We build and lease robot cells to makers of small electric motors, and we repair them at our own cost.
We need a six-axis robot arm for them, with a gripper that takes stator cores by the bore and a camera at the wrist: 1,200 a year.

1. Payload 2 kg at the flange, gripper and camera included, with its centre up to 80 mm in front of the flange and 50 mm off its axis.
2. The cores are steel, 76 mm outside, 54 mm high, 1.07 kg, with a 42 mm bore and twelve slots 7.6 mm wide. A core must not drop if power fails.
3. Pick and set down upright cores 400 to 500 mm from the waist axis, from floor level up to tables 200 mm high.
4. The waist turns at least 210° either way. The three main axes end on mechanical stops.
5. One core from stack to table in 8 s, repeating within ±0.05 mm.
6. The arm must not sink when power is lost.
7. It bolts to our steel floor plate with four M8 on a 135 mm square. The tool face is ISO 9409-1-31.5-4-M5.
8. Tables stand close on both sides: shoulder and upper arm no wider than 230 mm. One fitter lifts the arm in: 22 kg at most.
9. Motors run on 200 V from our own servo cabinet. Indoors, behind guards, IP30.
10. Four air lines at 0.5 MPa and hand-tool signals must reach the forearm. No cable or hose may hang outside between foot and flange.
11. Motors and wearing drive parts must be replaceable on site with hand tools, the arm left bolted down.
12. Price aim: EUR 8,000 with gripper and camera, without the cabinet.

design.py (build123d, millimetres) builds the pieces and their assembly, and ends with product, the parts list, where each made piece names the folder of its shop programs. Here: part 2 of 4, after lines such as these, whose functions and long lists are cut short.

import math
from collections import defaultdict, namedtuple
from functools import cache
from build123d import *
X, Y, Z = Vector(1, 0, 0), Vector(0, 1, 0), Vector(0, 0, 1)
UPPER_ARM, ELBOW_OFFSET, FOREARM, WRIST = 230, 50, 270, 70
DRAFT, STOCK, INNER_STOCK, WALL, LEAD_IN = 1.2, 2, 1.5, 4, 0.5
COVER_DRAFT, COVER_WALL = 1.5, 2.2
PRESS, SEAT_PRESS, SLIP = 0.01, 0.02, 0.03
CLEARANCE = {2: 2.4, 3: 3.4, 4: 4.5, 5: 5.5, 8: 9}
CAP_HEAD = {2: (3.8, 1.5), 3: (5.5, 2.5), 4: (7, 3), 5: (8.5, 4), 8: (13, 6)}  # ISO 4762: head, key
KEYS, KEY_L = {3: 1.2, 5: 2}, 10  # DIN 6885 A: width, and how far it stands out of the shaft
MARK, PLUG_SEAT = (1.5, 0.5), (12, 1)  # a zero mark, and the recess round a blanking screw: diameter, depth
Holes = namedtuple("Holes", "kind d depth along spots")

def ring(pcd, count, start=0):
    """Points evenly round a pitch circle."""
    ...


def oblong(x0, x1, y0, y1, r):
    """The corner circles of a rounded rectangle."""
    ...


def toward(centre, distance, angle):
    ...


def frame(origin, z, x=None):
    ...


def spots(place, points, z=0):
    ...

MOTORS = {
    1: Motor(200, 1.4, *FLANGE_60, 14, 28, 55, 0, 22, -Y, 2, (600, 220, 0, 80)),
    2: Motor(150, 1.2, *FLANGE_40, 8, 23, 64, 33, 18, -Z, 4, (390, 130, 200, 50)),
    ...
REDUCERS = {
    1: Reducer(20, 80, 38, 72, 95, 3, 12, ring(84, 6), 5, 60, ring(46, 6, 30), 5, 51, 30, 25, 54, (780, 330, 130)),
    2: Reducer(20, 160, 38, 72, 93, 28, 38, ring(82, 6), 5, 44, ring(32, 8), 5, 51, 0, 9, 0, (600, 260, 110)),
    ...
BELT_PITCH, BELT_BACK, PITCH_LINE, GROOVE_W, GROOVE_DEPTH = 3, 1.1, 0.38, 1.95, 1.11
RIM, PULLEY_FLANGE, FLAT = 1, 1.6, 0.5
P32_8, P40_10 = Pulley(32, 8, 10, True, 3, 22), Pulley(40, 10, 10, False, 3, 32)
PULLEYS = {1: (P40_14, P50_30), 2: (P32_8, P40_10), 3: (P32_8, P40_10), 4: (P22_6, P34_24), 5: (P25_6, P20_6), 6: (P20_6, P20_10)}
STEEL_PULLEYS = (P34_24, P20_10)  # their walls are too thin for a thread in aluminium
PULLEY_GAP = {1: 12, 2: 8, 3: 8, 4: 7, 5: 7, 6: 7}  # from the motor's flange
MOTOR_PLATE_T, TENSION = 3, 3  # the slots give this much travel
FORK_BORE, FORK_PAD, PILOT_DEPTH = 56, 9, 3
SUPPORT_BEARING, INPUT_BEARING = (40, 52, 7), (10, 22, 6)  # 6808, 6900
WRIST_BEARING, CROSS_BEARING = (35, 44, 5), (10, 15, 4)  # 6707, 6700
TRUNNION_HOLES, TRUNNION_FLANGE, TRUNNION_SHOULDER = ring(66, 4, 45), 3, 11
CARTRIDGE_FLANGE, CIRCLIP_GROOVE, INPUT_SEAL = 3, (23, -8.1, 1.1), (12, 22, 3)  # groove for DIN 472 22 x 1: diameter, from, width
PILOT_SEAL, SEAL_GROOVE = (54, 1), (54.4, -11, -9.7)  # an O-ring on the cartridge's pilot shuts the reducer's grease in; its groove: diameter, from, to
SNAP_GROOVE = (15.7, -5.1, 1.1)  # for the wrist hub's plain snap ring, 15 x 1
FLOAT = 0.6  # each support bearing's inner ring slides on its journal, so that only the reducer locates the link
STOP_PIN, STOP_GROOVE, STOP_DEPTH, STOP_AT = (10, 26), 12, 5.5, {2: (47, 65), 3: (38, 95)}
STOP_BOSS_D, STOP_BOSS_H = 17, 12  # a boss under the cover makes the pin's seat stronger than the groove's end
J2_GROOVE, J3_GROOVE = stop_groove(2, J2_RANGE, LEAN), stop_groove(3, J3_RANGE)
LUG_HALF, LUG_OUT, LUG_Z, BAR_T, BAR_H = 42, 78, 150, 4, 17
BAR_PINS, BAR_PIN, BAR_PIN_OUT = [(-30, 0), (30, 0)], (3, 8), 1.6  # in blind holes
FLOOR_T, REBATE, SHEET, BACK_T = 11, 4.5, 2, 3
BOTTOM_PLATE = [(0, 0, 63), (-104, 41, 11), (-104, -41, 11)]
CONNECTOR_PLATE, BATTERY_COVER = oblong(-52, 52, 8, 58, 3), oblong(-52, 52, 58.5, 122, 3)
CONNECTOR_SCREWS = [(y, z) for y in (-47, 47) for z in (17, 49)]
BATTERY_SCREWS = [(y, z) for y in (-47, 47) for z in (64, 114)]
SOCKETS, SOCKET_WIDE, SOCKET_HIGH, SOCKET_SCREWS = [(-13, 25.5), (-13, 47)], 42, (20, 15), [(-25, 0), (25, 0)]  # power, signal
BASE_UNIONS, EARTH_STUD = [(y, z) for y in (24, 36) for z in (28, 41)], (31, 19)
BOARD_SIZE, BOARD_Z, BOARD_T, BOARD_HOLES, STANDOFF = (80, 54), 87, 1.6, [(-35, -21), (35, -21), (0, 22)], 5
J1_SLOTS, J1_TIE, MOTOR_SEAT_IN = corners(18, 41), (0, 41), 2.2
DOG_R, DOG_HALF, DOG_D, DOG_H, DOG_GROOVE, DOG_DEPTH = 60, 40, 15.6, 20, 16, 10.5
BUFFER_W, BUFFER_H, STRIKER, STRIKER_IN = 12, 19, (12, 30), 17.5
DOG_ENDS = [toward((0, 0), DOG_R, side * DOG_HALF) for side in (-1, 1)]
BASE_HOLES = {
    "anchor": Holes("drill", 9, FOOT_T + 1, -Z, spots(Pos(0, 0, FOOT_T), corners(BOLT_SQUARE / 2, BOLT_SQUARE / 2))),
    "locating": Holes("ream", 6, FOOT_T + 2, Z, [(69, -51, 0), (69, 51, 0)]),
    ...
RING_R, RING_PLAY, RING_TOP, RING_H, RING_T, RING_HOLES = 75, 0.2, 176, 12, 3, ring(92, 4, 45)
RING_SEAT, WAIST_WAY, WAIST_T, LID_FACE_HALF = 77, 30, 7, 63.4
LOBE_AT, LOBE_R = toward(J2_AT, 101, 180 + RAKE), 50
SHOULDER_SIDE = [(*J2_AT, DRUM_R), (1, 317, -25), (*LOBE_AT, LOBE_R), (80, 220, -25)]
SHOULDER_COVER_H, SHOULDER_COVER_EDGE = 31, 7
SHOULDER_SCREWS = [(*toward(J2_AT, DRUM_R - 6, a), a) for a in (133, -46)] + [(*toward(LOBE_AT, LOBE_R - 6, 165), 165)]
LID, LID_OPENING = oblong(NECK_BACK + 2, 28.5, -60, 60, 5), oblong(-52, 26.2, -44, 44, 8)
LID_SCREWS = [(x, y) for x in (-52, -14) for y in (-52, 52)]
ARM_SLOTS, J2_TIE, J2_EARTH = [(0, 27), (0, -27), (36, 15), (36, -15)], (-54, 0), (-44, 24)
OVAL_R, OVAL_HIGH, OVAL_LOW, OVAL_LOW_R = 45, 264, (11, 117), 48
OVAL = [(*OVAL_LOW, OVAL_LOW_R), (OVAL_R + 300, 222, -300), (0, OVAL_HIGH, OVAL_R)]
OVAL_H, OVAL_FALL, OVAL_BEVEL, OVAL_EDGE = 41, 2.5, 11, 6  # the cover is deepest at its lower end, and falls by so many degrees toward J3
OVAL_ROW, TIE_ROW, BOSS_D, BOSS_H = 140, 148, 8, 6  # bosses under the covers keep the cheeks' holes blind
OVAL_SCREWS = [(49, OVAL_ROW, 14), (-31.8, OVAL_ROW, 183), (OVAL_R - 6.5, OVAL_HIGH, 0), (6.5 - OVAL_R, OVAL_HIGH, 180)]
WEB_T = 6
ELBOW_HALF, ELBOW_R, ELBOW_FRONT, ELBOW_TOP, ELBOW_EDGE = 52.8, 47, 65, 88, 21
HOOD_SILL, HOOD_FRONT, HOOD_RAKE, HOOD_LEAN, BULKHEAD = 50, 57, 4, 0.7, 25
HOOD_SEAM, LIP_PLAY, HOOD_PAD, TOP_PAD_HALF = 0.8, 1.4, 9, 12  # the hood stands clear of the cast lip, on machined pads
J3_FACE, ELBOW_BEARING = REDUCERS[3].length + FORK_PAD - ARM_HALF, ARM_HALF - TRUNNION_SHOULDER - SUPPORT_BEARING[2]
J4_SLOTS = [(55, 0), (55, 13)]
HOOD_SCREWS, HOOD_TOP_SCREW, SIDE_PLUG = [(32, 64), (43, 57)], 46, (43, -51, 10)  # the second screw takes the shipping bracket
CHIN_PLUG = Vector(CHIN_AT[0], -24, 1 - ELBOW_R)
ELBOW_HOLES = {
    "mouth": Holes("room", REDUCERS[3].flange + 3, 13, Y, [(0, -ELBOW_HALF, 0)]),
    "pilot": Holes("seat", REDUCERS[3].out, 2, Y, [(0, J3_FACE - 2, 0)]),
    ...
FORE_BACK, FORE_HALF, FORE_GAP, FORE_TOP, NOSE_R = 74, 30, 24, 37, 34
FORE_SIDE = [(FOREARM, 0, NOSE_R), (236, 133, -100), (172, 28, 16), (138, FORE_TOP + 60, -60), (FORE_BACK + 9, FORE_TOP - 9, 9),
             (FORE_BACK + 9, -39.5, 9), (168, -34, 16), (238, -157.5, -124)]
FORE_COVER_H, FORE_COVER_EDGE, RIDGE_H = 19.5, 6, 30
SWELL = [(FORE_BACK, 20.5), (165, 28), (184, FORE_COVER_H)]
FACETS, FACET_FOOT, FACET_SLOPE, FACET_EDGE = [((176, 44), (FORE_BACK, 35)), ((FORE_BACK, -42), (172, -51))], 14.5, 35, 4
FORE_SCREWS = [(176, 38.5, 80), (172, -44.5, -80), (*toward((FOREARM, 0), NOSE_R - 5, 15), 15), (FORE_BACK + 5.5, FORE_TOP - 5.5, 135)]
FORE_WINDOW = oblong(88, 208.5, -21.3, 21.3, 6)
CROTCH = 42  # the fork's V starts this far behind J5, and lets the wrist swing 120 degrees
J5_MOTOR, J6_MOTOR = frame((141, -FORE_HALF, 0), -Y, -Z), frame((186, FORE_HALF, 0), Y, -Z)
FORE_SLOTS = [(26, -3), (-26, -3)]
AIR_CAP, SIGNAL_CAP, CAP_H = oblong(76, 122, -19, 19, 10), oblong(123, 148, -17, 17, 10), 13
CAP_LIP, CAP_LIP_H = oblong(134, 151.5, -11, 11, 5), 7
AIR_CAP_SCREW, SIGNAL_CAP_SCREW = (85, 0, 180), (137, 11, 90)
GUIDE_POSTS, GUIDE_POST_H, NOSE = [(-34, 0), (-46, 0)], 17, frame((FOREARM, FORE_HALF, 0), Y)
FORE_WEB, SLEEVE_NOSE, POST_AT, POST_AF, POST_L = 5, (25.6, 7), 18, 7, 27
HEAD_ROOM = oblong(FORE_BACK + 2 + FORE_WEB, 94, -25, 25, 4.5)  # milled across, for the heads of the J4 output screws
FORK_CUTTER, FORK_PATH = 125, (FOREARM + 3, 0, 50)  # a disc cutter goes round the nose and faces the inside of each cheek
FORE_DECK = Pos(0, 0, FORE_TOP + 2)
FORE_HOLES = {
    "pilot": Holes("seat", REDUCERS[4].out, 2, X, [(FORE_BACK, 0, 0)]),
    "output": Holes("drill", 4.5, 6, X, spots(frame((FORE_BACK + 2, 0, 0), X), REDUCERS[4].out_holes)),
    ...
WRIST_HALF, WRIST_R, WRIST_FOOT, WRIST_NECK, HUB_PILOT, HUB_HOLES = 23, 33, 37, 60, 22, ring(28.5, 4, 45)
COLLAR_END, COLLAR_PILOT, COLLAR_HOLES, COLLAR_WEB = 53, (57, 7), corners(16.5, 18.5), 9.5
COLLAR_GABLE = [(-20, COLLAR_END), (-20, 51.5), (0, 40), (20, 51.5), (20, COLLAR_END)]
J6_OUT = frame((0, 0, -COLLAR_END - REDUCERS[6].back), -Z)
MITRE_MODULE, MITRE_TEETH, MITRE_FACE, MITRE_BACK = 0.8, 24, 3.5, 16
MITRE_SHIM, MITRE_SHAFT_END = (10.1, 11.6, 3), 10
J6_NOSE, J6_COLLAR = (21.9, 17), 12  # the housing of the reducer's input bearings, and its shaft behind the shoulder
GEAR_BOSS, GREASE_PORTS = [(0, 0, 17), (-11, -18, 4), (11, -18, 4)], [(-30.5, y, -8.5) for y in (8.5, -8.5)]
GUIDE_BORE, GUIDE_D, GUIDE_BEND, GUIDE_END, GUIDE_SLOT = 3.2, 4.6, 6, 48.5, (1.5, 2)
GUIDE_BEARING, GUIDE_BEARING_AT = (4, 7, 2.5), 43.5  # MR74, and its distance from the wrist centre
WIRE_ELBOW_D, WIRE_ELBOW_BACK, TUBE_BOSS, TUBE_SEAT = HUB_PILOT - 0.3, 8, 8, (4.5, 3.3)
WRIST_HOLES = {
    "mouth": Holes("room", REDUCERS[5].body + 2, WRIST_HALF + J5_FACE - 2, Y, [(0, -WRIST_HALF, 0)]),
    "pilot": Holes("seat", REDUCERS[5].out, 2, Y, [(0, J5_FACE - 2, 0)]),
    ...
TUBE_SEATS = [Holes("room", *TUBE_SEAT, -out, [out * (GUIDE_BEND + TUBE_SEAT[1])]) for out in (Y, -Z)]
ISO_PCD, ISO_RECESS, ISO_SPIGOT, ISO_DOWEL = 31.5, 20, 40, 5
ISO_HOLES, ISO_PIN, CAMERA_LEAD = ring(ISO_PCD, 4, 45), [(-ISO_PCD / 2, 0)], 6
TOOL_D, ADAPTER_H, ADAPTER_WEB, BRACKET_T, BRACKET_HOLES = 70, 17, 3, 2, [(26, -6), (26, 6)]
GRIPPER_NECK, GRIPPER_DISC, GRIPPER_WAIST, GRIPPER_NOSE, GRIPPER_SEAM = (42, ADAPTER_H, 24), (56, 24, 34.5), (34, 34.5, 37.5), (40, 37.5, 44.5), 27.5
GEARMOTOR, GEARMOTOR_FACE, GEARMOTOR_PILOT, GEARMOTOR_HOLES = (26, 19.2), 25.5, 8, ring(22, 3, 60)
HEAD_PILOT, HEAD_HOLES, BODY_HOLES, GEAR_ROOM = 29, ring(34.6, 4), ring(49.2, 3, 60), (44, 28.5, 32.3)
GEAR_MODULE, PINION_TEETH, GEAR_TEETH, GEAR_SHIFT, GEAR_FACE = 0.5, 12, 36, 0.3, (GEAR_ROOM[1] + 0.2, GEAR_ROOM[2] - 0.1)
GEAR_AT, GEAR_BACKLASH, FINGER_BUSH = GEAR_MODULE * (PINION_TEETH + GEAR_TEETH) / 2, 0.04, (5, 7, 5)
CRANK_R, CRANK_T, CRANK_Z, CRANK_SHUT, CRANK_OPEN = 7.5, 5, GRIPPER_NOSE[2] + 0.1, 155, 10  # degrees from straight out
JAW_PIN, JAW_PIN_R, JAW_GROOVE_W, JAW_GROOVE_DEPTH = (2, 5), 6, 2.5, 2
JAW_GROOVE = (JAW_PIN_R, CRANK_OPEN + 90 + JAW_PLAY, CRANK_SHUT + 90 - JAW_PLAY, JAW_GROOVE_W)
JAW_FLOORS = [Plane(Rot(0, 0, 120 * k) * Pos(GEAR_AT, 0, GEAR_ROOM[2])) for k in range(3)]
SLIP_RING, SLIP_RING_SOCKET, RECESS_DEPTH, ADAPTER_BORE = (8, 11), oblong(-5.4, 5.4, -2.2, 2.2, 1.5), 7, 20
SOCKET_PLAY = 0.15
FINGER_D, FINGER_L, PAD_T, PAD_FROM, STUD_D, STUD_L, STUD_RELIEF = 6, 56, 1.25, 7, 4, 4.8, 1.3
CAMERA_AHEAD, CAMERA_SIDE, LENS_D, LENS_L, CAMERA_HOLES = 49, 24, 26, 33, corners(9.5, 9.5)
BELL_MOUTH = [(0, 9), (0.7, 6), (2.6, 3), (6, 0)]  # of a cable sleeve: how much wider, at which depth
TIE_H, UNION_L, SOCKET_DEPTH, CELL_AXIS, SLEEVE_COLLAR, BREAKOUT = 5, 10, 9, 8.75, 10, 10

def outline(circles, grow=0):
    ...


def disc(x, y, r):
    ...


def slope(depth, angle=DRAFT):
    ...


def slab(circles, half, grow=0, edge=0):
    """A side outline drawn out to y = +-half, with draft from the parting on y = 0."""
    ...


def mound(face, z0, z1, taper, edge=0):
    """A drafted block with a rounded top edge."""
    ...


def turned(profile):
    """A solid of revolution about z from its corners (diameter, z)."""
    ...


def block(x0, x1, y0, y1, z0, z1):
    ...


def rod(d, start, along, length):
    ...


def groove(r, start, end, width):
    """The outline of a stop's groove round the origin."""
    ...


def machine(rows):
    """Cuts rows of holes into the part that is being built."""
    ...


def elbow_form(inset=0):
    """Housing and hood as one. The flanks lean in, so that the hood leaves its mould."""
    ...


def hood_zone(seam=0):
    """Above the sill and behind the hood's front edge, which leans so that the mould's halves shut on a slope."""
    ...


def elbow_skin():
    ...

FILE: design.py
@cache
def elbow_casting():
    with BuildPart() as part:
        add(elbow_skin())
        with BuildPart(mode=Mode.SUBTRACT):  # the room, less the output web, the bosses of bearing and stop and the motor's bulkhead
            add(elbow_form(3.5) & block(-70, BULKHEAD - STOCK, -70, 70, -70, 120))
            add(elbow_form(3.5) & block(0, BULKHEAD + LIP_PLAY, -70, 70, -70, HOOD_SILL + 1))
            add(elbow_form(3.5) & block(BULKHEAD - STOCK, ELBOW_FRONT - 7, -70, 70, -70, HOOD_SILL - 4.5))
            add(elbow_form(7.5) & block(BULKHEAD - STOCK, ELBOW_FRONT - 7, -70, 70, -70, 120))
            add(block(-70, 70, J3_FACE - 2, J3_FACE + WEB_T, -70, 23), mode=Mode.SUBTRACT)
            add(rod(SUPPORT_BEARING[1] + 10, (0, ELBOW_BEARING - 3, 0), Y, 20), mode=Mode.SUBTRACT)
            add(rod(96, (0, ELBOW_HALF - STOP_DEPTH - 3.5, 0), Y, 20), mode=Mode.SUBTRACT)
            add(rod(ELBOW_HOLES["washers"].d + 5, (0, J3_FACE + WEB_T, 0), Y, INNER_STOCK), mode=Mode.SUBTRACT)
            add([rod(16, SIDE_PLUG, Y, 6), rod(16, CHIN_PLUG, Z, 6)], mode=Mode.SUBTRACT)
            add(block(BULKHEAD - STOCK, BULKHEAD + 7, 20, 70, HOOD_SILL + 2, 120), mode=Mode.SUBTRACT)
        add(rod(REDUCERS[3].flange - 2, (0, -ELBOW_HALF - 5, 0), Y, 17), mode=Mode.SUBTRACT)
        add(rod(SUPPORT_BEARING[1] - 2 * STOCK, (0, ELBOW_HALF + 5, 0), -Y, 20), mode=Mode.SUBTRACT)
        add(rod(REDUCERS[4].body - 2 * STOCK, (ELBOW_FRONT + 5, 0, ELBOW_OFFSET), -X, 13), mode=Mode.SUBTRACT)
    return part.part


def make_elbow():
    with BuildPart() as part:
        add(elbow_casting())
        add(block(ELBOW_FRONT, 120, -70, 70, -70, 120), mode=Mode.SUBTRACT)
        add(block(BULKHEAD - 5, BULKHEAD, -70, 70, HOOD_SILL, 120), mode=Mode.SUBTRACT)
        add(block(HOOD_TOP_SCREW - 6, HOOD_TOP_SCREW + 6, -20, 20, ELBOW_TOP - 5, 120) - elbow_form(COVER_WALL), mode=Mode.SUBTRACT)
        extrude(Plane.XZ.offset(STOP_DEPTH - ELBOW_HALF) * groove(*J3_GROOVE), STOP_DEPTH + 2, dir=Y, mode=Mode.SUBTRACT)
        machine(ELBOW_HOLES.values())
    return part.part


def crotch(back, half):
    """The V between the forearm's cheeks."""
    tip = FOREARM - CROTCH - back
    with BuildPart() as part:
        with BuildSketch(Plane.XZ):
            Polygon((tip - 3, -5), (tip - 35, -60), (330, -60), (330, 60), (tip - 35, 60), (tip - 3, 5), align=None)
        extrude(amount=half, both=True)
    return part.part


@cache
def forearm_skin():
    with BuildPart() as part:
        add(slab(FORE_SIDE, FORE_HALF + STOCK))
        add(crotch(0, FORE_GAP - INNER_STOCK), mode=Mode.SUBTRACT)
        add(slab(oblong(FORE_BACK + 1, 152, 20, FORE_DECK.position.Z + STOCK, 2), 20))  # the deck under the service caps
        add(slab(oblong(FORE_BACK - STOCK, 90, -42, 30, 2), FORE_HALF + 1))
    return part.part


@cache
def forearm_casting():
    with BuildPart() as part:
        add(forearm_skin())
        with BuildPart(mode=Mode.SUBTRACT):  # the room for two motors
            add(slab(FORE_SIDE, FORE_GAP + 0.5, -WALL, 3))
            add(crotch(4.5, 40), mode=Mode.SUBTRACT)
            add(block(0, FORE_BACK + 2 + FORE_WEB + INNER_STOCK, -40, 40, -60, 60), mode=Mode.SUBTRACT)
        extrude(Plane.XZ * outline(FORE_WINDOW), 40, both=True, mode=Mode.SUBTRACT)
        add(rod(32, (J6_MOTOR.position.X - 4, -40, -19), Y, 18), mode=Mode.SUBTRACT)  # finger room at the J6 plug
        add(rod(REDUCERS[5].body - 2 * STOCK, (FOREARM, -40, 0), Y, 80), mode=Mode.SUBTRACT)
    return part.part


def make_forearm():
    with BuildPart() as part:
        add(forearm_casting())
        add(block(FORE_BACK, 330, -FORE_HALF, FORE_HALF, -60, 60), mode=Mode.INTERSECT)
        add(block(0, 153, -40, 40, FORE_DECK.position.Z, 60), mode=Mode.SUBTRACT)
        extrude(Plane.XZ * outline(HEAD_ROOM), 40, both=True, mode=Mode.SUBTRACT)
        for angle in (-90, 0, 90):
            x, z = toward(FORK_PATH, FORK_PATH[2], angle)
            add(rod(FORK_CUTTER, (x, -FORE_GAP, z), Y, 2 * FORE_GAP), mode=Mode.SUBTRACT)
        machine(FORE_HOLES.values())
    return part.part


@cache
def wrist_skin():
    foot = -WRIST_FOOT - STOCK
    with BuildPart() as part:
        add(rod(WRIST_NECK, (0, 0, foot), Z, -foot) & block(-50, 50, -WRIST_HALF - STOCK, WRIST_HALF + STOCK, foot, 0))
        extrude(Plane.XZ * disc(0, 0, WRIST_R + 0.5), WRIST_HALF + STOCK, taper=DRAFT, both=True)
    return part.part


@cache
def wrist_casting():
    with BuildPart() as part:
        add(wrist_skin())
        with BuildPart(mode=Mode.SUBTRACT) as room:  # a dry hollow round the mitre gears' boss
            extrude(Plane.XZ.offset(-14) * outline([(0, 0, 27), (-11, -26, 6), (11, -26, 6)]), 26)
            fillet(room.faces().filter_by(Axis.Y).edges(), 3)
            add(rod(REDUCERS[6].body - 2 * STOCK, (0, 0, -27), -Z, 40))
            extrude(Plane.XZ * outline(GEAR_BOSS), WRIST_HALF, both=True, mode=Mode.SUBTRACT)
            for x, y, z in GREASE_PORTS:  # a rib for each
                add(Pos(x, y + math.copysign(4, y), z) * block(0, 20, -8, 8, -4.5, 4.5), mode=Mode.SUBTRACT)
    return part.part


def make_wrist():
    with BuildPart() as part:
        add(wrist_casting())
        add(block(-50, 50, -WRIST_HALF, WRIST_HALF, -WRIST_FOOT, 50), mode=Mode.INTERSECT)
        add(Pos(0, 0, -WRIST_FOOT) * make_ring(COLLAR_PILOT[0] - 2 * SLIP, TOOL_D, COLLAR_PILOT[1] + LEAD_IN), mode=Mode.SUBTRACT)
        machine(WRIST_HOLES.values())
    return part.part


# ---------------------------------------------------------------- Moulded covers: rim on z = 0

Cover = namedtuple("Cover", "form screws screw seat gate boss", defaults=[0])
Gate = namedtuple("Gate", "x y angle width")  # in the outer wall, just above the rim
GATE_H, HOOD_GATE = 2, Gate(-ELBOW_R - 0.4, 0, 180, 6)


def gate_land(gate, rim=0):
    """The small flat on which the gate is trimmed"""
    return Pos(gate.x, gate.y, rim) * Rot(0, 0, gate.angle) * block(-1, 0.02, -gate.width / 2, gate.width / 2, 0, GATE_H)


def creases(body):
    """The edges above the rim at which two faces meet at an angle."""
    normals = defaultdict(list)
    for face in body.faces():
        for edge in face.edges():
            normals[edge].append(face.normal_at(edge @ 0.5))
    return [edge for edge, sides in normals.items() if (edge @ 0.5).Z > 1 and sides[0].get_angle(sides[-1]) > 5]


def shoulder_cover_form(inset):
    return mound(outline(SHOULDER_SIDE, -inset), 0, SHOULDER_COVER_H - inset, COVER_DRAFT, SHOULDER_COVER_EDGE - inset)


def oval_cover_form(inset):
    crown = Plane((*OVAL_LOW, OVAL_H - inset), z_dir=(0, slope(1, OVAL_FALL), 1))
    with BuildPart() as part:
        add(mound(outline(OVAL, -inset), 0, OVAL_H + 10, COVER_DRAFT))
        split(bisect_by=crown, keep=Keep.BOTTOM)
        chamfer(part.faces().sort_by(Axis.Z)[-1].edges(), OVAL_BEVEL - 0.6 * inset)
        fillet(creases(part.part), OVAL_EDGE - inset)
    return part.part


def forearm_cover_form(inset):
    back, crest, foot = [Vector(x, h) for x, h in SWELL]
    with BuildPart() as part:
        with BuildSketch(Plane.XZ) as plan:
            Polygon((0, -10), (330, -10), (330, foot.Y), foot, crest, back + (back - crest) / 2, align=None)
            fillet(plan.vertices().sort_by_distance(crest)[0], 10)
            fillet(plan.vertices().sort_by_distance(foot)[0], 40)
            if inset:
                offset(amount=-inset)
        extrude(amount=70, both=True)
        add(mound(outline(FORE_SIDE, -inset), 0, 40, COVER_DRAFT), mode=Mode.INTERSECT)
        fillet(creases(part.part), FORE_COVER_EDGE - inset)
        for start, end in FACETS:
            out = (Vector(end) - Vector(start)).normalized().cross(Z)
            split(bisect_by=Plane((*start, FACET_FOOT), z_dir=Z + out * slope(1, FACET_SLOPE)).offset(-inset), keep=Keep.BOTTOM)
        fillet(creases(part.part), FACET_EDGE - inset)
    return part.part


def left_forearm_cover_form(inset):
    with BuildPart() as part:
        add(forearm_cover_form(inset))
        ridge = outline([(172, 0, 26), (FOREARM - 1, 0, 26)], -1.55 * inset)  # over the tool wires and their loop
        add(mound(ridge, FORE_COVER_H - 3, RIDGE_H - inset, 45, 5 - inset))
        if not inset:
            fillet(creases(part.part), 3)
    return part.part


def air_cap_form(inset):
    return mound(outline(AIR_CAP, -inset), 0, CAP_H - inset, 10, 5 - inset)


def signal_cap_form(inset):
    with BuildPart() as part:
        add(mound(outline(SIGNAL_CAP, -inset), 0, CAP_H - inset, 6, 6 - inset))
        add(mound(outline(CAP_LIP, -inset), 0, CAP_LIP_H - inset, 6, 3 - inset))
    return part.part


SHOULDER_COVER = Cover(shoulder_cover_form, SHOULDER_SCREWS, 4, 23.5, Gate(*toward(LOBE_AT, LOBE_R, -90), -90, 7))
OVAL_COVER = Cover(oval_cover_form, OVAL_SCREWS, 4, 24, Gate(*toward(OVAL_LOW, OVAL_LOW_R, 0), 0, 7), BOSS_H)
FOREARM_COVER = Cover(forearm_cover_form, FORE_SCREWS, 3, 11, Gate(FORE_BACK, -30, 180, 6))
LEFT_FOREARM_COVER = FOREARM_COVER._replace(form=left_forearm_cover_form)
AIR_COVER = Cover(air_cap_form, [AIR_CAP_SCREW], 3, 3, Gate(AIR_CAP[0][0] + AIR_CAP[0][2], 0, 0, 3))
SIGNAL_COVER = Cover(signal_cap_form, [SIGNAL_CAP_SCREW], 3, 3, Gate(SIGNAL_CAP[2][0] - SIGNAL_CAP[2][2], 0, 180, 3))


def notches(cover, grow):
    """The recess for each screw head, open toward the cover's edge."""
    r = CAP_HEAD[cover.screw][0] / 2 + 0.8 + slope(30) + grow
    notch = mound(outline([(0, 0, r), (14, 0, r + 2)]), -cover.seat - 30, grow - cover.seat, DRAFT, 0.5 + grow / 2)
    return [Pos(x, y) * Rot(0, 0, angle) * Rot(180, 0, 0) * notch for x, y, angle in cover.screws]


def cover_outside(cover):
    with BuildPart() as part:
        add([cover.form(0), gate_land(cover.gate)])
        add(notches(cover, 0), mode=Mode.SUBTRACT)
    return part.part


def cover_inside(cover):
    """The hollow, less a pillar under each screw, which is blended into the wall, with the screws' holes."""
    hole, hollow = CLEARANCE[cover.screw] / 2 + slope(cover.seat, 0.6), cover.form(COVER_WALL)
    r, skirt = hole + 1.4 + slope(cover.seat, 0.6), block(-400, 400, -400, 400, cover.boss or -1, cover.seat - COVER_WALL + 0.2)
    pillar = mound(outline([(0, 0, r), (10, 0, r)]), -cover.seat, 1, 0.6)
    with BuildPart() as part:
        add(hollow & skirt)
        add([Pos(x, y) * Rot(0, 0, angle) * Rot(180, 0, 0) * pillar for x, y, angle in cover.screws], mode=Mode.SUBTRACT)
        if upright := [edge for edge in creases(part.part) if abs((edge % 0.5).Z) > 0.5]:
            fillet(upright, COVER_WALL / 2)
        add(hollow - skirt)
        add(notches(cover, COVER_WALL), mode=Mode.SUBTRACT)
        add([mound(disc(x, y, hole), 0, cover.seat, 0.6) for x, y, _ in cover.screws])
    return part.part


def make_cover(cover, left=False):
    with BuildPart() as part:
        add(cover_outside(cover))
        add(cover_inside(cover), mode=Mode.SUBTRACT)
        if left:
            mirror(about=Plane.XZ, mode=Mode.REPLACE)
    return part.part


# Wide holes, so that the hood's seams can be evened out against the casting
HOOD_HOLES = [ELBOW_HOLES[name]._replace(kind="drill", d=ELBOW_HOLES[name].d + 1.5, depth=4, spots=[Vector(at) - ELBOW_HOLES[name].along * COVER_WALL for at in ELBOW_HOLES[name].spots])
              for name in ("right hood", "left hood", "top hood")]
HOOD_HOLES = [row._replace(spots=row.spots[:1]) for row in HOOD_HOLES] + [row._replace(d=10, spots=row.spots[1:]) for row in HOOD_HOLES[:2]]


def make_elbow_hood():
    with BuildPart() as part:
        add(elbow_form())
        add(elbow_form(COVER_WALL), mode=Mode.SUBTRACT)
        add(hood_zone(), mode=Mode.INTERSECT)
        add(gate_land(HOOD_GATE, HOOD_SILL))
        machine(HOOD_HOLES)
    return part.part


# ---------------------------------------------------------------- Turned pieces

# Corners (diameter, z) of the outside and of the bore, both with z rising, the holes that are drilled afterwards, and a circlip's groove.
Round = namedtuple("Round", "outside inside holes groove", defaults=[None])


def stepped(*steps, edge=LEAD_IN):
    """Corners of a shaft (or, with edge < 0, a bore) from steps (diameter, from, to), chamfered at both ends."""
    points = [(d, z) for d, *ends in steps for z in ends]
    points[1:] = [(d, z + 0.5 * (0 < abs(d - before) < 0.1)) for (before, _), (d, z) in zip(points, points[1:])]  # a change of fit is a ramp
    (d0, z0), (d1, z1) = points[0], points[-1]
    return [(d0 - 2 * edge, z0), (d0, z0 + abs(edge)), *points[1:-1], (d1, z1 - abs(edge)), (d1 - 2 * edge, z1)]


def bored(*steps, edge=LEAD_IN):
    return stepped(*steps, edge=-edge)


def down(kind, d, depth, points, z):
    return Holes(kind, d, depth, -Z, spots(Pos(0, 0, z), points))


def cartridge(gear):
    """Carries the input shaft's bearings and seal in an H7 bore, and centres the reducer on its cheek"""
    foot = -FORK_PAD - PILOT_DEPTH
    return Round(stepped((FORK_BORE - SLIP, foot, 0), (gear.flange, 0, CARTRIDGE_FLANGE), (30, CARTRIDGE_FLANGE, 7)),
                 bored((INPUT_BEARING[1], foot, 5), (18, 5, 7)),
                 [down("drill", CLEARANCE[gear.screw], CARTRIDGE_FLANGE + 1, gear.holes, CARTRIDGE_FLANGE)], CIRCLIP_GROOVE)

def sleeve(gear, bore, tail, nose=None):
    """Keeps the harness on the axis, and off the spinning hollow shaft and its drive. The next link shuts its collar in, and a nose
    lines that link's wall. Tail and nose: diameter, length"""
    foot, top = -gear.reach - tail[1], nose[1] if nose else 0
    steps = [(tail[0], foot, -gear.reach - 2), (gear.bore - 0.5, -gear.reach - 2, -6), (gear.bore + SLEEVE_COLLAR + 0.1, -6, 0)] + ([(nose[0], 0, top)] if nose else [])
    return Round(stepped(*steps, edge=0.2), [(bore + 1.4, foot), (bore, foot + 2), *[(bore + wider, top - deep) for wider, deep in BELL_MOUTH]], [])


J1_SLEEVE, J4_SLEEVE = sleeve(REDUCERS[1], 21.5, (24, 32)), sleeve(REDUCERS[4], 14.5, (17.5, 28), SLEEVE_NOSE)
WAIST_RING = Round(stepped((2 * RING_R, -RING_H, 0)), bored((2 * (RING_R - RING_T), -RING_H, -RING_T), (RING_SEAT + RING_PLAY, -RING_T, 0)),
                   [down("drill", 4.5, RING_T + 1, RING_HOLES, 0), down("drill", STRIKER[0] + 0.5, RING_T + 1, [(-DOG_R, 0)], 0),
                    Holes("drill", *MARK, X, [(-RING_R, 0, 3 - RING_H)])])
STOP_DOG = Round(stepped((DOG_D, 0, DOG_H)), [], [])
TRUNNION = Round(  # hollow, for the harness, and notched for the boss of the J3 stop
    stepped((SUPPORT_BEARING[0] - SLIP, -TRUNNION_SHOULDER - SUPPORT_BEARING[2], FLOAT - TRUNNION_SHOULDER), (43, FLOAT - TRUNNION_SHOULDER, -7),
            (FORK_BORE - SLIP, -7, 0), (76, 0, TRUNNION_FLANGE)),
    [(37, -TRUNNION_SHOULDER - SUPPORT_BEARING[2]), (34, -15), (34, -7), (38, -1), (46, TRUNNION_FLANGE)],
    [down("drill", 4.5, TRUNNION_FLANGE + 1, TRUNNION_HOLES, TRUNNION_FLANGE),
     down("room", STOP_BOSS_D + 1, TRUNNION_FLANGE + 1, [(STOP_AT[3][0], 0)], TRUNNION_FLANGE)])
# An end screw and washer clamp the wave generator to one side of the collar; a second clamps pulley, spacer and bearings to the other
CAM_SEAT, CAM_HUB, SHAFT_ENDS = -13.2, 12, (-25, 20.8)
INPUT_SHAFT = Round(stepped((9 - PRESS, SHAFT_ENDS[0], CAM_SEAT), (12, CAM_SEAT, -7), (10 + PRESS, -7, 5), (10 - PRESS, 5, SHAFT_ENDS[1])), [],
                    [Holes("tap", 4, 8, along, [(0, 0, z)]) for z, along in zip(SHAFT_ENDS, (Z, -Z))])
INPUT_FLATS, INPUT_KEY = [(9, SHAFT_ENDS[0], CAM_SEAT, 0)], (P40_10, PULLEY_GAP[2])
CROSS_END, CROSS_SPAN, CROSS_SEAT = MITRE_SHAFT_END - WRIST_HALF, 8, GUIDE_BEARING_AT - WRIST_HALF
CROSS_BORE = (GUIDE_BEARING[1] - PRESS, CROSS_SEAT, 23)  # the seat of the cross tube's bearing, ground after hardening
CROSS_SHAFT = Round(
    stepped((10 - SLIP, CROSS_END, -5), (10 + PRESS, -5, 0), (11.4, 0, CROSS_SPAN), (10 + PRESS, CROSS_SPAN, 12.2), (10 - SLIP, 12.2, 23), edge=0.3),
    bored((6, CROSS_END, CROSS_SEAT), CROSS_BORE, edge=0.2), [])
CROSS_FLATS = [(10, *ends, angle) for ends in ((CROSS_END, -7.5), (14, 23)) for angle in (0, 90)]
GUIDE_TUBE = Round(stepped((GUIDE_D, GUIDE_BEND, GUIDE_BEARING_AT - 0.3), (GUIDE_BEARING[0] - PRESS, GUIDE_BEARING_AT - 0.3, GUIDE_END), edge=0.15),
                   [(GUIDE_BORE, GUIDE_BEND), (GUIDE_BORE, GUIDE_END)], [])
WIRE_BUSH = Round(stepped((7.1, 0, 3), (10, 3, 5), edge=0.3),  # takes the cross tube's end, and leads the wires out over a flare
                  [(4.8, 0), (4.3, 0.4), (4.3, 1.8), (GUIDE_BORE, 1.8), (GUIDE_BORE, 2.4), (3.9, 3.6), (5.4, 4.6), (7.5, 5)], [])
WRIST_HUB = Round(  # the bearings slide into an H7 bore from the gear's side, against the shoulder that takes its thrust, and a snap ring shuts them in
    stepped((HUB_PILOT - SLIP, -6.3, 0), (WRIST_BEARING[0] - SLIP, 0, 7 + FLOAT), (37.5, 7 + FLOAT, 9), (21, 9, 13.3)),
    bored((CROSS_BEARING[1], -6.3, CROSS_SPAN + CROSS_BEARING[2]), (13, CROSS_SPAN + CROSS_BEARING[2], 13.3), edge=0.3),
    [down("drill", 3.4, 10, HUB_HOLES, 9)], SNAP_GROOVE)
FLANGE_BACK = COLLAR_END + REDUCERS[6].back - WRIST
TOOL_FLANGE = Round(  # ISO 9409-1-31.5-4-M5
    [(TOOL_D - 1.6, FLANGE_BACK - 1.3), (TOOL_D, FLANGE_BACK - 0.5), (TOOL_D, -6.3), (TOOL_D - 0.6, -6), (ISO_SPIGOT - SLIP, -6), (ISO_SPIGOT - SLIP, -LEAD_IN),
     (ISO_SPIGOT - 1, 0)],
    bored((REDUCERS[6].out, FLANGE_BACK - 1.3, FLANGE_BACK), (4, FLANGE_BACK, -RECESS_DEPTH), (ISO_RECESS, -RECESS_DEPTH, 0), edge=0.3),
    [down("tap", 5, 13, ISO_HOLES, 0), down("ream", ISO_DOWEL, 6, ISO_PIN, 0), down("drill", 3.4, 4, REDUCERS[6].out_holes, -RECESS_DEPTH),
     Holes("drill", *MARK, X, [(-TOOL_D / 2, 0, -8.4)])])
COLLAR = Round(  # z from J5 toward the flange
    stepped((TOOL_D, WRIST_FOOT - COLLAR_PILOT[1], COLLAR_END)),
    bored((COLLAR_PILOT[0], WRIST_FOOT - COLLAR_PILOT[1], WRIST_FOOT), (REDUCERS[6].body, WRIST_FOOT, COLLAR_END), edge=0.3),
    [down("drill", 3.4, COLLAR_END - WRIST_FOOT + 1, COLLAR_HOLES, COLLAR_END), down("room", 6, COLLAR_END - WRIST_FOOT - COLLAR_WEB, COLLAR_HOLES, COLLAR_END),
     down("tap", 3, 8, REDUCERS[6].holes, COLLAR_END)])
ADAPTER = Round(
    [(TOOL_D - 0.6, -5.8), (TOOL_D, -5.5), (TOOL_D, ADAPTER_H - 4), (TOOL_D - 2.4, ADAPTER_H - 1.2), (TOOL_D - 8, ADAPTER_H)],
    bored((ISO_SPIGOT, -5.8, 0), (ADAPTER_BORE, 0, ADAPTER_WEB), (HEAD_PILOT, ADAPTER_WEB, ADAPTER_H)),
    [down("drill", 5.5, ADAPTER_H + 1, ISO_HOLES, ADAPTER_H), down("room", 10, ADAPTER_H - ADAPTER_WEB, ISO_HOLES, ADAPTER_H),
     down("tap", 3, 6.5, HEAD_HOLES, ADAPTER_H), down("tap", 2, 5, BRACKET_HOLES, ADAPTER_H),
     Holes("ream", ISO_DOWEL, 4.5, Z, spots(Pos(), ISO_PIN)), Holes("drill", 6, 22, -X, [(TOOL_D / 2, 0, CAMERA_LEAD)])])
GRIPPER_HEAD = Round(
    stepped((HEAD_PILOT - SLIP, ADAPTER_H - 2, ADAPTER_H), GRIPPER_NECK, (*GRIPPER_DISC[:2], GRIPPER_SEAM), (GEAR_ROOM[0] - SLIP, GRIPPER_SEAM, GEAR_ROOM[1]), edge=0.3),
    bored((GEARMOTOR[0] + 0.4, ADAPTER_H - 2, GEARMOTOR_FACE), (GEARMOTOR_PILOT, GEARMOTOR_FACE, GEAR_ROOM[1]), edge=0.3),
    [down("drill", 3.4, 12.5, HEAD_HOLES, GEAR_ROOM[1]), down("room", 6.5, 3.2, HEAD_HOLES, GEAR_ROOM[1]), down("drill", 2.4, 4, GEARMOTOR_HOLES, GEAR_ROOM[1]),
     down("tap", 2, 4.5, BODY_HOLES, GRIPPER_SEAM)])
GRIPPER_BODY = Round(
    [*stepped((GRIPPER_DISC[0], GRIPPER_SEAM, GRIPPER_DISC[2])), *[(GRIPPER_WAIST[0], z) for z in GRIPPER_WAIST[1:]], GRIPPER_NOSE[:2], *stepped(GRIPPER_NOSE, edge=1)[2:]], [],
    [down("ream", FINGER_BUSH[1] - SEAT_PRESS, 13.5, ring(2 * GEAR_AT, 3), GRIPPER_NOSE[2]), down("drill", 2.4, 8, BODY_HOLES, GRIPPER_DISC[2]),
     down("room", 4.3, 2.2, BODY_HOLES, GRIPPER_DISC[2]), Holes("seat", GEAR_ROOM[0], GEAR_ROOM[2] - GRIPPER_SEAM, Z, [(0, 0, GRIPPER_SEAM)])])
GEAR_TIP, GEAR_JOURNAL = GEAR_MODULE * (GEAR_TEETH + 2 - 2 * GEAR_SHIFT), (FINGER_BUSH[0] - SLIP, GEAR_FACE[1], CRANK_Z + CRANK_T)
GEAR_BLANK = Round(stepped((GEAR_TIP, *GEAR_FACE), GEAR_JOURNAL, edge=0.2), [], [Holes("drill", *JAW_PIN, Z, [(0, -JAW_PIN_R, GEAR_FACE[0])])])
GEAR_FLATS = [(FINGER_BUSH[0], CRANK_Z, CRANK_Z + CRANK_T + 1, 0)]
FINGER = Round([(STUD_D - 1, -STUD_L), (STUD_D, LEAD_IN - STUD_L), (STUD_D, -STUD_RELIEF), (STUD_D - 1, -STUD_RELIEF), (STUD_D - 1, 0), (FINGER_D, 0),
                (FINGER_D, FINGER_L - 1.5), (FINGER_D - 3, FINGER_L)], [], [Holes("drill", 2, 8, Y, [(0, -FINGER_D / 2, 3.2)])])


def make_key(width):
    """Lies along z, with its top on x = 0."""
    with BuildPart() as part:
        with BuildSketch(Plane.YZ):
            SlotOverall(KEY_L, width, rotation=90)
        extrude(amount=-width)
    return part.part


def key_place(pulley, z):
    return Pos(pulley.bore / 2 + KEYS[pulley.key], 0, z + pulley_width(pulley) / 2)


def flat(d, z0, z1, angle):
    return Rot(0, 0, angle) * block(d / 2 - FLAT, d, -d, d, z0, z1)


def make_round(piece, flats=(), key=None):
    ends = [(0, piece.outside[0][1]), (0, piece.outside[-1][1])]
    with BuildPart() as part:
        add(turned(piece.outside + (piece.inside or ends)[::-1]))
        for sizes in flats:
            add(flat(*sizes), mode=Mode.SUBTRACT)
        if key:
            add(key_place(*key) * make_key(key[0].key), mode=Mode.SUBTRACT)
        if piece.groove:
            d, z, wide = piece.groove
            add(rod(d, (0, 0, z), Z, wide), mode=Mode.SUBTRACT)
        machine(piece.holes)
    return part.part


def make_cartridge(gear):
    d, low, high = SEAL_GROOVE
    with BuildPart() as part:
        add(make_round(cartridge(gear)))
        add(Pos(0, 0, low) * make_ring(d, FORK_BORE, high - low), mode=Mode.SUBTRACT)
    return part.part


def make_tool_flange():
    with BuildPart() as part:
        add(make_round(TOOL_FLANGE))
        extrude(outline(SLIP_RING_SOCKET, SOCKET_PLAY), FLANGE_BACK, mode=Mode.SUBTRACT)
    return part.part


def make_wrist_collar():
    with BuildPart() as part:
        with BuildSketch(Plane.XZ):
            Polygon(*COLLAR_GABLE, align=None)
        extrude(amount=TOOL_D, both=True)
        add(block(-TOOL_D, TOOL_D, -WRIST_HALF, WRIST_HALF, 0, COLLAR_END))
        add(make_round(COLLAR), mode=Mode.INTERSECT)
    return part.part


def make_gripper_body():
    with BuildPart() as part:
        add(make_round(GRIPPER_BODY))
        for floor in JAW_FLOORS:
            extrude(floor * groove(*JAW_GROOVE), JAW_GROOVE_DEPTH, dir=Z, mode=Mode.SUBTRACT)
    return part.part


def make_finger_gear():
    with BuildPart() as part:
        add(make_round(GEAR_BLANK, GEAR_FLATS))
        split(bisect_by=Plane.XY.offset(GEAR_FACE[1]))
        add(spur_gear(GEAR_TEETH, -GEAR_SHIFT))
        machine(GEAR_BLANK.holes)
    return part.part


def make_guide_tube():
    wide, deep = GUIDE_SLOT
    with BuildPart() as part:
        add(make_round(GUIDE_TUBE))
        add(block(-GUIDE_D, GUIDE_D, -wide / 2, wide / 2, GUIDE_END - deep, GUIDE_END), mode=Mode.SUBTRACT)
    return part.part


# ---------------------------------------------------------------- Printed and milled pieces

def make_wire_elbow():
    """Printed, since no straight core or cutter makes the curved duct. The origin is the wrist centre."""
    reach = GUIDE_BEND + TUBE_SEAT[1]
    with BuildPart() as part:
        add(frame((0, -WIRE_ELBOW_BACK, 0), Y) * make_dowel(WIRE_ELBOW_D, WIRE_ELBOW_BACK + GUIDE_BEND))
        split(bisect_by=Plane.XY.offset(-GUIDE_BEND))
        add([rod(TUBE_BOSS, (0, 0, 0), out, reach) for out in (Y, -Z)])
        with BuildLine(Plane.YZ):
            FilletPolyline((reach, 0), (0, 0), (0, -reach), radius=GUIDE_BEND)
        with BuildSketch(Plane.XZ.offset(-reach)):
            Circle(GUIDE_BORE / 2)
        sweep(mode=Mode.SUBTRACT)
        machine(TUBE_SEATS)
    return part.part


def make_stop_buffer():
    """Narrower than its groove, so that it has room to swell."""
    with BuildPart() as part:
        extrude(groove(DOG_R, -DOG_HALF, DOG_HALF, BUFFER_W), BUFFER_H, dir=Z)
        add([rod(DOG_D, (x, y, 0), Z, BUFFER_H) for x, y in DOG_ENDS], mode=Mode.SUBTRACT)
    return part.part


# ---------------------------------------------------------------- Belt drives

def pulley_d(pulley):
    return pulley.teeth * BELT_PITCH / math.pi - 2 * PITCH_LINE


def pulley_width(pulley):
    return pulley.belt + 1 + 2 * RIM


def set_screws(pulley):
    """Thread, length, and for each screw its direction and the radius of its tip: on two flats, or on the key and the shaft beside it."""
    d, length = (4, 6) if pulley.belt > 6 else (2.5, 3) if pulley in STEEL_PULLEYS else (3, 4)
    tips = [] if pulley is P40_10 else [KEYS[pulley.key], 0] if pulley.key else [-FLAT, -FLAT]
    return d, length, [(side, pulley.bore / 2 + tip) for side, tip in zip((X, Y), tips)]


def make_pulley(pulley):
    wide, tip, (d, _, sides) = pulley_width(pulley), pulley_d(pulley), set_screws(pulley)
    rim = tip + 2 * PULLEY_FLANGE if pulley.flanged else tip - 3 * GROOVE_DEPTH
    with BuildPart() as part:
        with BuildSketch(Plane.XY.offset(RIM)):
            Circle(tip / 2)
            with PolarLocations(tip / 2 - GROOVE_DEPTH + GROOVE_W / 2, pulley.teeth):
                Circle(GROOVE_W / 2, mode=Mode.SUBTRACT)
        extrude(amount=wide - 2 * RIM)
        add([rod(rim, (0, 0, z), Z, RIM) for z in (0, wide - RIM)])
        add(turned([(0, 0), *bored((pulley.bore, 0, wide), edge=0.3), (0, wide)]), mode=Mode.SUBTRACT)
        if pulley.key:
            add(block(0, pulley.bore / 2 + KEYS[pulley.key] + 0.2, -pulley.key / 2, pulley.key / 2, 0, wide), mode=Mode.SUBTRACT)
        for side, _ in sides:
            add(rod(d, (0, 0, wide / 2), side, tip), mode=Mode.SUBTRACT)
    return part.part


def make_belt(axis, span):
    driver, driven = PULLEYS[axis]
    wheels = [(0, 0, pulley_d(driver) / 2), (span, 0, pulley_d(driven) / 2)]
    with BuildPart() as part:  # the belt's back, without its teeth
        extrude(outline(wheels, BELT_BACK), driver.belt)
        extrude(outline(wheels), driver.belt, mode=Mode.SUBTRACT)
    return part.part


def flank(module, teeth, backlash, shift=0):
    """Radius and half angle of a 20 degree involute tooth, from root to tip."""
    pitch, involute = module * teeth / 2, lambda a: math.tan(a) - a
    base, root, tip = pitch * math.cos(math.radians(20)), pitch + (shift - 1.25) * module, pitch + (shift + 1) * module
    half = (math.pi * module / 2 + slope(2 * shift * module, 20) - backlash) / (2 * pitch) + involute(math.radians(20))
    return [(r, half - involute(math.acos(min(base / r, 1)))) for r in (root, (root + tip) / 2, tip)]


def spur_gear(teeth, shift):
    """Of the gripper, with a tooth on +x."""
    side = flank(GEAR_MODULE, teeth, GEAR_BACKLASH, shift)
    flanks = [[toward((0, 0), r, 360 * k / teeth + hand * math.degrees(a)) for r, a in side[::-hand]] for k in range(teeth) for hand in (-1, 1)]
    with BuildPart() as part:
        with BuildSketch(Plane.XY.offset(GEAR_FACE[0])):
            with BuildLine():
                for k, points in enumerate(flanks):
                    Line(flanks[k - 1][2], points[0])
                    ThreePointArc(*points)
            make_face()
        extrude(amount=GEAR_FACE[1] - GEAR_FACE[0])
    return part.part


def make_mitre_gear():
    """The pitch cone's apex is the origin, the hub points up."""
    pitch, lean = MITRE_MODULE * MITRE_TEETH / 2, math.sqrt(0.5)
    toe = 1 - MITRE_FACE * lean / pitch
    side = flank(MITRE_MODULE, MITRE_TEETH / lean, backlash=0.08)
    side.insert(0, (side[0][0] - 0.3, side[0][1]))
    heel = [Vector(r * math.cos(a) * lean, r * math.sin(a), 2 * pitch - r * math.cos(a) * lean) for r, a in [(r, -a) for r, a in side] + side[::-1]]
    root, level = 2 * side[1][0] * lean, 2 * pitch - side[1][0] * lean
    with BuildPart() as part:
        add(turned([(10, level * toe), (root * toe, level * toe), (root, level), (root, MITRE_BACK), (10, MITRE_BACK)]))
        tooth = Solid.make_loft([Wire.make_polygon([p * f for p in heel]) for f in (toe + 0.02, 0.99)], ruled=True)
        with PolarLocations(0, MITRE_TEETH):
            add(tooth)
        add([rod(3, (0, 0, MITRE_BACK - 3), across, 10) for across in (X, Y)], mode=Mode.SUBTRACT)
    return part.part


# ---------------------------------------------------------------- Laser-cut pieces

# An outline or cut-out is a list of circles; one circle alone is a round hole.
Plate = namedtuple("Plate", "thickness edge cutouts holes")


def clear(screw, points):
    return [[(x, y, CLEARANCE[screw] / 2)] for x, y in points]


def motor_plate(motor, edge, slots, along, holes=()):
    """Slotted along the belt, to tension it"""
    cuts = [[(*toward(at, side * TENSION / 2, along), CLEARANCE[4] / 2) for side in (-1, 1)] for at in slots]
    return Plate(MOTOR_PLATE_T, edge, [[(0, 0, motor.pilot / 2 + 0.15)], *clear(motor.screw, motor.holes), *cuts], list(holes))


J1_PLATE = motor_plate(MOTORS[1], oblong(-31, 31, -47.5, 47.5, 6), J1_SLOTS, 0, holes=[down("tap", 4, 5, [J1_TIE], MOTOR_PLATE_T)])
ARM_PLATE = motor_plate(MOTORS[2], [(37, -15, 7), (37, 15, 7), (0, 25.5, 7.5), (-10, 10, 12), (-16, -16, 6), (0, -25.5, 7.5)], ARM_SLOTS, 0)
# An arch over the J4 axis: the belt is seen and reached through it, and the plate lifts off the harness
J4_PLATE = motor_plate(MOTORS[4], [(57, -1, 6), (57, 14, 6), (16, 16, 5.5), (-8.5, 9.5, 11.5), (-14.6, -16, 4.6), (13, -15, 5.3), (31.4, -6, -13), (49, -3, 4)], J4_SLOTS, 0)
WRIST_PLATE = motor_plate(MOTORS[5], [(25, -3, 7), (16, 16, 5.8), (-16, 16, 5.8), (-25, -3, 7), (-16, -16, 5.8), (16, -16, 5.8)], FORE_SLOTS, 90)
BOTTOM = Plate(1.5, BOTTOM_PLATE, clear(4, [at[:2] for at in BASE_HOLES["bottom"].spots]), [])
SOCKET_CUTS = [oblong(x - SOCKET_WIDE / 2 - 0.3, x + SOCKET_WIDE / 2 + 0.3, y - high / 2 - 0.3, y + high / 2 + 0.3, 1.3) for (x, y), high in zip(SOCKETS, SOCKET_HIGH)]
CONNECTORS = Plate(BACK_T, CONNECTOR_PLATE, clear(4, CONNECTOR_SCREWS) + SOCKET_CUTS,
                   [down("tap", 3, 5, [(x + dx, y) for x, y in SOCKETS for dx, _ in SOCKET_SCREWS], BACK_T), down("tap", 8, 5, BASE_UNIONS, BACK_T),
                    down("tap", 4, 5, [EARTH_STUD], BACK_T)])
BATTERY_DOOR = Plate(BACK_T, BATTERY_COVER, clear(4, BATTERY_SCREWS) + [[(x, y + BOARD_Z, 2.1)] for x, y in BOARD_HOLES], [])
WAIST_BAR = Plate(BAR_T, oblong(-LUG_HALF, LUG_HALF, -BAR_H / 2, BAR_H / 2, 1.5), [], [Holes("drill", BAR_PIN[0] + 0.3, BAR_PIN_OUT + 0.3, Z, spots(Pos(), BAR_PINS))])
# Its round ends keep the tool wires off both J6 pulleys; on its waist they are tied beside their plug and beside their coil
STRAP_TAIL, STRAP_WAIST, STRAP_TIES = J6_MOTOR.position.X - FOREARM, [(x, 14.6, -9) for x in (-20, -68)], {"plug": -55, "wrist": -26}
GUIDE_STRAP = Plate(3, [(0, 0, 15.5), *STRAP_WAIST, (STRAP_TAIL, 0, 12), *[(x, -y, r) for x, y, r in STRAP_WAIST[::-1]]], [],
                    [down("ream", 7, 4, [(0, 0)], 3), down("drill", 3.4, 4, GUIDE_POSTS, 3)])
SHOULDER_LID = Plate(SHEET, LID, clear(4, LID_SCREWS), [])
CAMERA_BRACKET = Plate(BRACKET_T, [(CAMERA_AHEAD + 10, -10, 3), (CAMERA_AHEAD + 10, 10, 3), (CAMERA_AHEAD - 10, 10, 3), (*BRACKET_HOLES[1], 3.5),
                                   (*BRACKET_HOLES[0], 3.5), (CAMERA_AHEAD - 10, -10, 3)],
                       [[(CAMERA_AHEAD, 0, 9)]], [down("drill", 2.4, 3, BRACKET_HOLES + [(CAMERA_AHEAD + x, y) for x, y in CAMERA_HOLES], BRACKET_T)])
FINGER_CRANK = Plate(CRANK_T, [(0, 0, 5.5), (-CRANK_R, 0, 4)], [],
                     [down("ream", FINGER_BUSH[0], CRANK_T + 1, [(0, 0)], CRANK_T), down("tap", STUD_D, CRANK_T + 2, [(-CRANK_R, 0)], CRANK_T),
                      Holes("tap", 2.5, 4.5, -X, [(5.5, 0, CRANK_T / 2)])])


def shape(circles):
    return disc(*circles[0]) if len(circles) == 1 else outline(circles)


def make_plate(plate):
    with BuildPart() as part:
        extrude(shape(plate.edge), plate.thickness)
        for cutout in plate.cutouts:
            extrude(shape(cutout), plate.thickness, mode=Mode.SUBTRACT)
        machine(plate.holes)
    return part.part


def make_battery_board():
    with BuildPart() as part:
        with BuildSketch():
            Rectangle(*BOARD_SIZE)
            with Locations(BOARD_HOLES):
                Circle(1.6, mode=Mode.SUBTRACT)
        extrude(amount=BOARD_T)
    return part.part


# ---------------------------------------------------------------- Bought units

PLUGS = {"Micro-Fit 2x2": (6.9, 6.9, 6), "Micro-Fit 2x3": (9.9, 6.9, 6), "Micro-Fit 2x4": (12.9, 6.9, 6), "Micro-Fit 2x6": (18.9, 6.9, 6),
         "Micro-Fit 2x12": (36.9, 6.9, 6), "DF11 2x8": (18, 5, 4.5), "DF11 2x15": (32, 5, 4.5), "JST GH 7": (10, 4.2, 3), "JST SH 2": (3, 2.8, 2.5),
         "JST SH 3": (4, 2.8, 2.5), "JST SH 5": (6, 2.8, 2.5)}
PANEL_PLUGS = [{"motors": "Micro-Fit 2x12", "brakes": "Micro-Fit 2x6"}, {"io": "DF11 2x8", "encoders": "DF11 2x15"}]


def motor_sockets(motor):
    """The plugs for power and for the encoder, each with its socket's mouth: z out, x along the pins."""
    tail = -motor.stator - motor.brake - motor.encoder
    middle = frame(Z * tail if motor.socket == -Z else motor.socket * (motor.size / 2 - 1) + Z * (tail + motor.encoder / 2), motor.socket)
    return [(f"Micro-Fit 2x{motor.ways}", middle * Pos(-7, 0)), ("JST GH 7", middle * Pos(8, 0))]


def panel_mouths(k):
    """The two inner sockets of a panel connector, one above the other."""
    return [frame((0, side * (SOCKET_HIGH[k] / 4 + 0.2), -SOCKET_DEPTH), -Z) for side in (1, -1)]


def plug_room(plug):
    wide, high, deep = PLUGS[plug]
    return block(-wide / 2 - 0.2, wide / 2 + 0.2, -high / 2 - 0.2, high / 2 + 0.2, -deep - 0.2, 1)


def motor_case(motor, top, length, corner=0.25):
    half = motor.size / 2
    return mound(outline(oblong(-half, half, -half, half, corner * motor.size)), top - length, top, 0)


def make_stator(motor):
    journal, gap = motor.shaft + 0.06, motor.size / 2 + 0.6
    with BuildPart() as part:
        add([motor_case(motor, 0, 8, corner=0.125), motor_case(motor, -8, motor.stator - 8)])
        add(rod(motor.pilot, (0, 0, 0), Z, 2.5))
        add(rod(journal, (0, 0, 3), -Z, motor.stator + 4), mode=Mode.SUBTRACT)
        add(rod(gap, (0, 0, -8), -Z, motor.stator - 14), mode=Mode.SUBTRACT)
        add([rod(motor.screw, (x, y, 0), -Z, 8) for x, y in motor.holes], mode=Mode.SUBTRACT)
    return part.part


def make_rotor(n):
    motor, pulley = MOTORS[n], PULLEYS[n][0]
    code_disc = -motor.stator - motor.brake - 4
    with BuildPart() as part:
        add(turned([(0, code_disc), *stepped((motor.shaft - 0.01, code_disc, motor.reach), edge=0.3), (0, motor.reach)]))
        add(rod(motor.size / 2, (0, 0, -8.1), -Z, motor.stator - 14.2))
        add(rod(motor.size / 2, (0, 0, code_disc), Z, 1))
        if motor.brake:
            add(rod(motor.size - 10, (0, 0, -motor.stator - 4), -Z, 3))
        if pulley.key:
            add(key_place(pulley, PULLEY_GAP[n]) * make_key(pulley.key))
        else:
            add([flat(motor.shaft, 6, motor.reach, angle) for angle in (0, 90)], mode=Mode.SUBTRACT)
    return part.part


def make_brake(motor):
    with BuildPart() as part:
        add(motor_case(motor, -motor.stator, motor.brake))
        add(rod(motor.shaft + 2, (0, 0, -motor.stator), -Z, motor.brake), mode=Mode.SUBTRACT)
        add(rod(motor.size - 8, (0, 0, -motor.stator - 3.8), -Z, 3.4), mode=Mode.SUBTRACT)
    return part.part


def make_encoder(motor):
    top = -motor.stator - motor.brake
    with BuildPart() as part:
        add(rod(motor.size - 4, (0, 0, top), -Z, motor.encoder))
        fillet(part.faces().sort_by(Axis.Z)[0].edges(), 2)
        for plug, mouth in motor_sockets(motor):
            wide, high, _ = PLUGS[plug]
            add(mouth * block(-wide / 2 - 1.5, wide / 2 + 1.5, -high / 2 - 1.5, high / 2 + 1.5, -9, 0))
            add(mouth * plug_room(plug), mode=Mode.SUBTRACT)
        add(rod(motor.size / 2 + 3, (0, 0, top), -Z, 8), mode=Mode.SUBTRACT)
    return part.part


def gear_levels(gear):
    """Depths under the output face: the housing's nose, the crossed rollers, the bearing's end, and both ends of the teeth."""
    bearing, mouth = max(round(gear.length * 0.36), 9), gear.length - 4.2
    return min(gear.front, 3), bearing - 2, bearing, mouth - round(gear.cup / 7), mouth


def make_circular_spline(gear):
    """With the housing, the crossed-roller bearing's outer race and, where the unit has its own input shaft, that shaft's bearings."""
    nose, race, bearing, teeth, mouth = gear_levels(gear)
    body, journal, room, tail = gear.body - SLIP, gear.out + 0.06, max(gear.cup, gear.out) + 3, gear.shaft + 0.06 if gear.shaft else FORK_BORE
    with BuildPart() as part:
        add(turned([(0, -nose), *stepped((body, -gear.length, -nose))[::-1], (0, -gear.length)]))
        add(rod(gear.flange, (0, 0, -gear.front), -Z, gear.back - gear.front))
        if gear is REDUCERS[6]:
            end = -gear.length - J6_NOSE[1]
            add(turned([(0, end), *stepped((J6_NOSE[0], end, -mouth)), (0, -mouth)]))
            add(rod(J6_COLLAR + 0.06, (0, 0, 0), -Z, -end), mode=Mode.SUBTRACT)
        if gear is REDUCERS[5]:
            add(block(-22, 22, -22, 22, -gear.length, 0), mode=Mode.INTERSECT)
        add(turned([(0, 0), (gear.out + 6, 0), (gear.out + 6, -nose - 2), (journal, -nose - 2), (journal, 1.5 - race), (journal + 3, -race), (journal, -race - 1.5),
                    (journal, -bearing), (room, -bearing), (room, -teeth), (gear.cup + 0.1, -teeth), (gear.cup + 0.1, -mouth - 0.5), (tail, -mouth - 0.5),
                    (tail, -gear.length), (0, -gear.length)]), mode=Mode.SUBTRACT)
        if not gear.shaft:  # a lead-in for the cartridge's O-ring
            machine([Holes("seat", tail, PILOT_DEPTH, Z, [(0, 0, -gear.length)])])
        add([rod(CLEARANCE[gear.screw] if gear.shaft else gear.screw, (x, y, -gear.front), -Z, gear.back - gear.front) for x, y in gear.holes], mode=Mode.SUBTRACT)
        if gear.screw == 3:
            face, into = (-gear.back, Z) if gear.back == gear.length else (-gear.front, -Z)
            add([rod(6, (x, y, face), into, 3.2) for x, y in gear.holes], mode=Mode.SUBTRACT)
    return part.part


def make_flexspline(gear):
    """With the output flange, which is the crossed-roller bearing's inner race."""
    _, race, bearing, _, mouth = gear_levels(gear)
    out = gear.out - 0.02
    with BuildPart() as part:
        add(turned([(0, 0), (out - 0.6, 0), (out, -0.3), (out, 1.5 - race), (out + 3, -race), (out, -race - 1.5), (out, -bearing - 0.5), (gear.cup, -bearing - 0.5),
                    (gear.cup, -mouth), (gear.cup - 1, -mouth), (gear.cup - 1, -bearing - 1.3), (0, -bearing - 1.3)]))
        if gear is REDUCERS[6]:  # bored for the slip ring and the guide tube's bearing
            seat = -J6_OUT.position.Z - GUIDE_BEARING_AT
            add(rod(gear.shaft, (0, 0, 0), -Z, seat + 0.8))
            steps = (SLIP_RING[0] + 0.1, SLIP_RING[1] + 0.1), (GUIDE_BEARING[1] + 0.2, seat - GUIDE_BEARING[2]), (GUIDE_BEARING[1] - PRESS, seat), (6, gear.length)
            add([rod(d, (0, 0, 0), -Z, deep) for d, deep in steps], mode=Mode.SUBTRACT)
        if gear.bore > 10:
            add(rod(gear.bore, (0, 0, 0), -Z, gear.length), mode=Mode.SUBTRACT)
            add(rod(gear.bore + SLEEVE_COLLAR, (0, 0, 0), -Z, 6), mode=Mode.SUBTRACT)
        add([rod(gear.out_screw, (x, y, 0), -Z, bearing - 1) for x, y in gear.out_holes], mode=Mode.SUBTRACT)
    return part.part

def make_wave_generator(gear):
    _, _, bearing, teeth, mouth = gear_levels(gear)
    with BuildPart() as part:
        with BuildSketch(Plane.XY.offset(-mouth)):
            Ellipse(gear.cup / 2 - 0.55, gear.cup / 2 - 0.95)
        extrude(amount=mouth - teeth)
        if gear is REDUCERS[6]:
            back = J6_OUT.position.Z + MITRE_BACK
            add(turned([(0, -gear.reach), *stepped((gear.shaft - 0.02, -gear.reach, back + MITRE_SHIM[2]), (J6_COLLAR, back + MITRE_SHIM[2], -teeth), edge=0.3), (0, -teeth)]))
            add([flat(gear.shaft, -gear.reach, back - 0.5, angle) for angle in (0, -90)], mode=Mode.SUBTRACT)
        elif gear.shaft:
            add(turned([(0, -gear.reach), *stepped((gear.shaft - 0.02, -gear.reach, -bearing - 2), edge=0.3), (0, -bearing - 2)]))
            add([flat(gear.shaft, -gear.reach, -gear.length - 1, angle) for angle in (0, -90)], mode=Mode.SUBTRACT)
        else:
            add(rod(20, (0, 0, -mouth), Z, CAM_HUB))
        if gear.bore:
            across = gear.bore if gear.shaft else gear.bore / 2 - FLAT + 0.01
            add(rod(gear.bore, (0, 0, 0), -Z, 70) & block(-30, across, -30, 30, -70, 0), mode=Mode.SUBTRACT)
    return part.part


def make_ring(bore, outside, width):
    return turned([(bore, 0), (outside, 0), (outside, width), (bore, width)])


def make_lip_seal(shaft, outside, width):
    return turned([(shaft + 2, width), (outside, width), (outside, 0), (outside - 1.6, 0), (outside - 1.6, width / 2), (shaft + 2.6, width / 2),
                   (shaft + 1.2, 0), (shaft - 0.6, 0), (shaft - 0.6, width / 4)])


def make_o_ring(bore, cord):
    with BuildPart() as part:
        Torus((bore + cord) / 2, cord / 2)
    return part.part


def raceway(bore, outside, width, ridge, play=0):
    d = bore + 0.32 * (outside - bore) + play
    return [(d, 0), (d, 0.3 * width), (d + ridge * (outside - bore), width / 2), (d, 0.7 * width), (d, width)]


def make_inner_ring(bore, outside, width, ridge=0.3):
    return turned([(bore, 0), *raceway(bore, outside, width, ridge), (bore, width)])


def make_outer_ring(bore, outside, width, ridge=0.3):
    return turned([(outside, 0), *raceway(bore, outside, width, ridge, 0.1), (outside, width)])


def keyed(profile, key, top, depth):
    with BuildPart() as part:
        add(turned(profile))
        with BuildSketch(Plane.XY.offset(top)):
            RegularPolygon(key / 2, 6, major_radius=False)
        extrude(amount=-depth, mode=Mode.SUBTRACT)
    return part.part


def shank(d, length):
    return [(0, -length), (0.77 * d, -length), (d, 0.12 * d - length), (d, 0)]
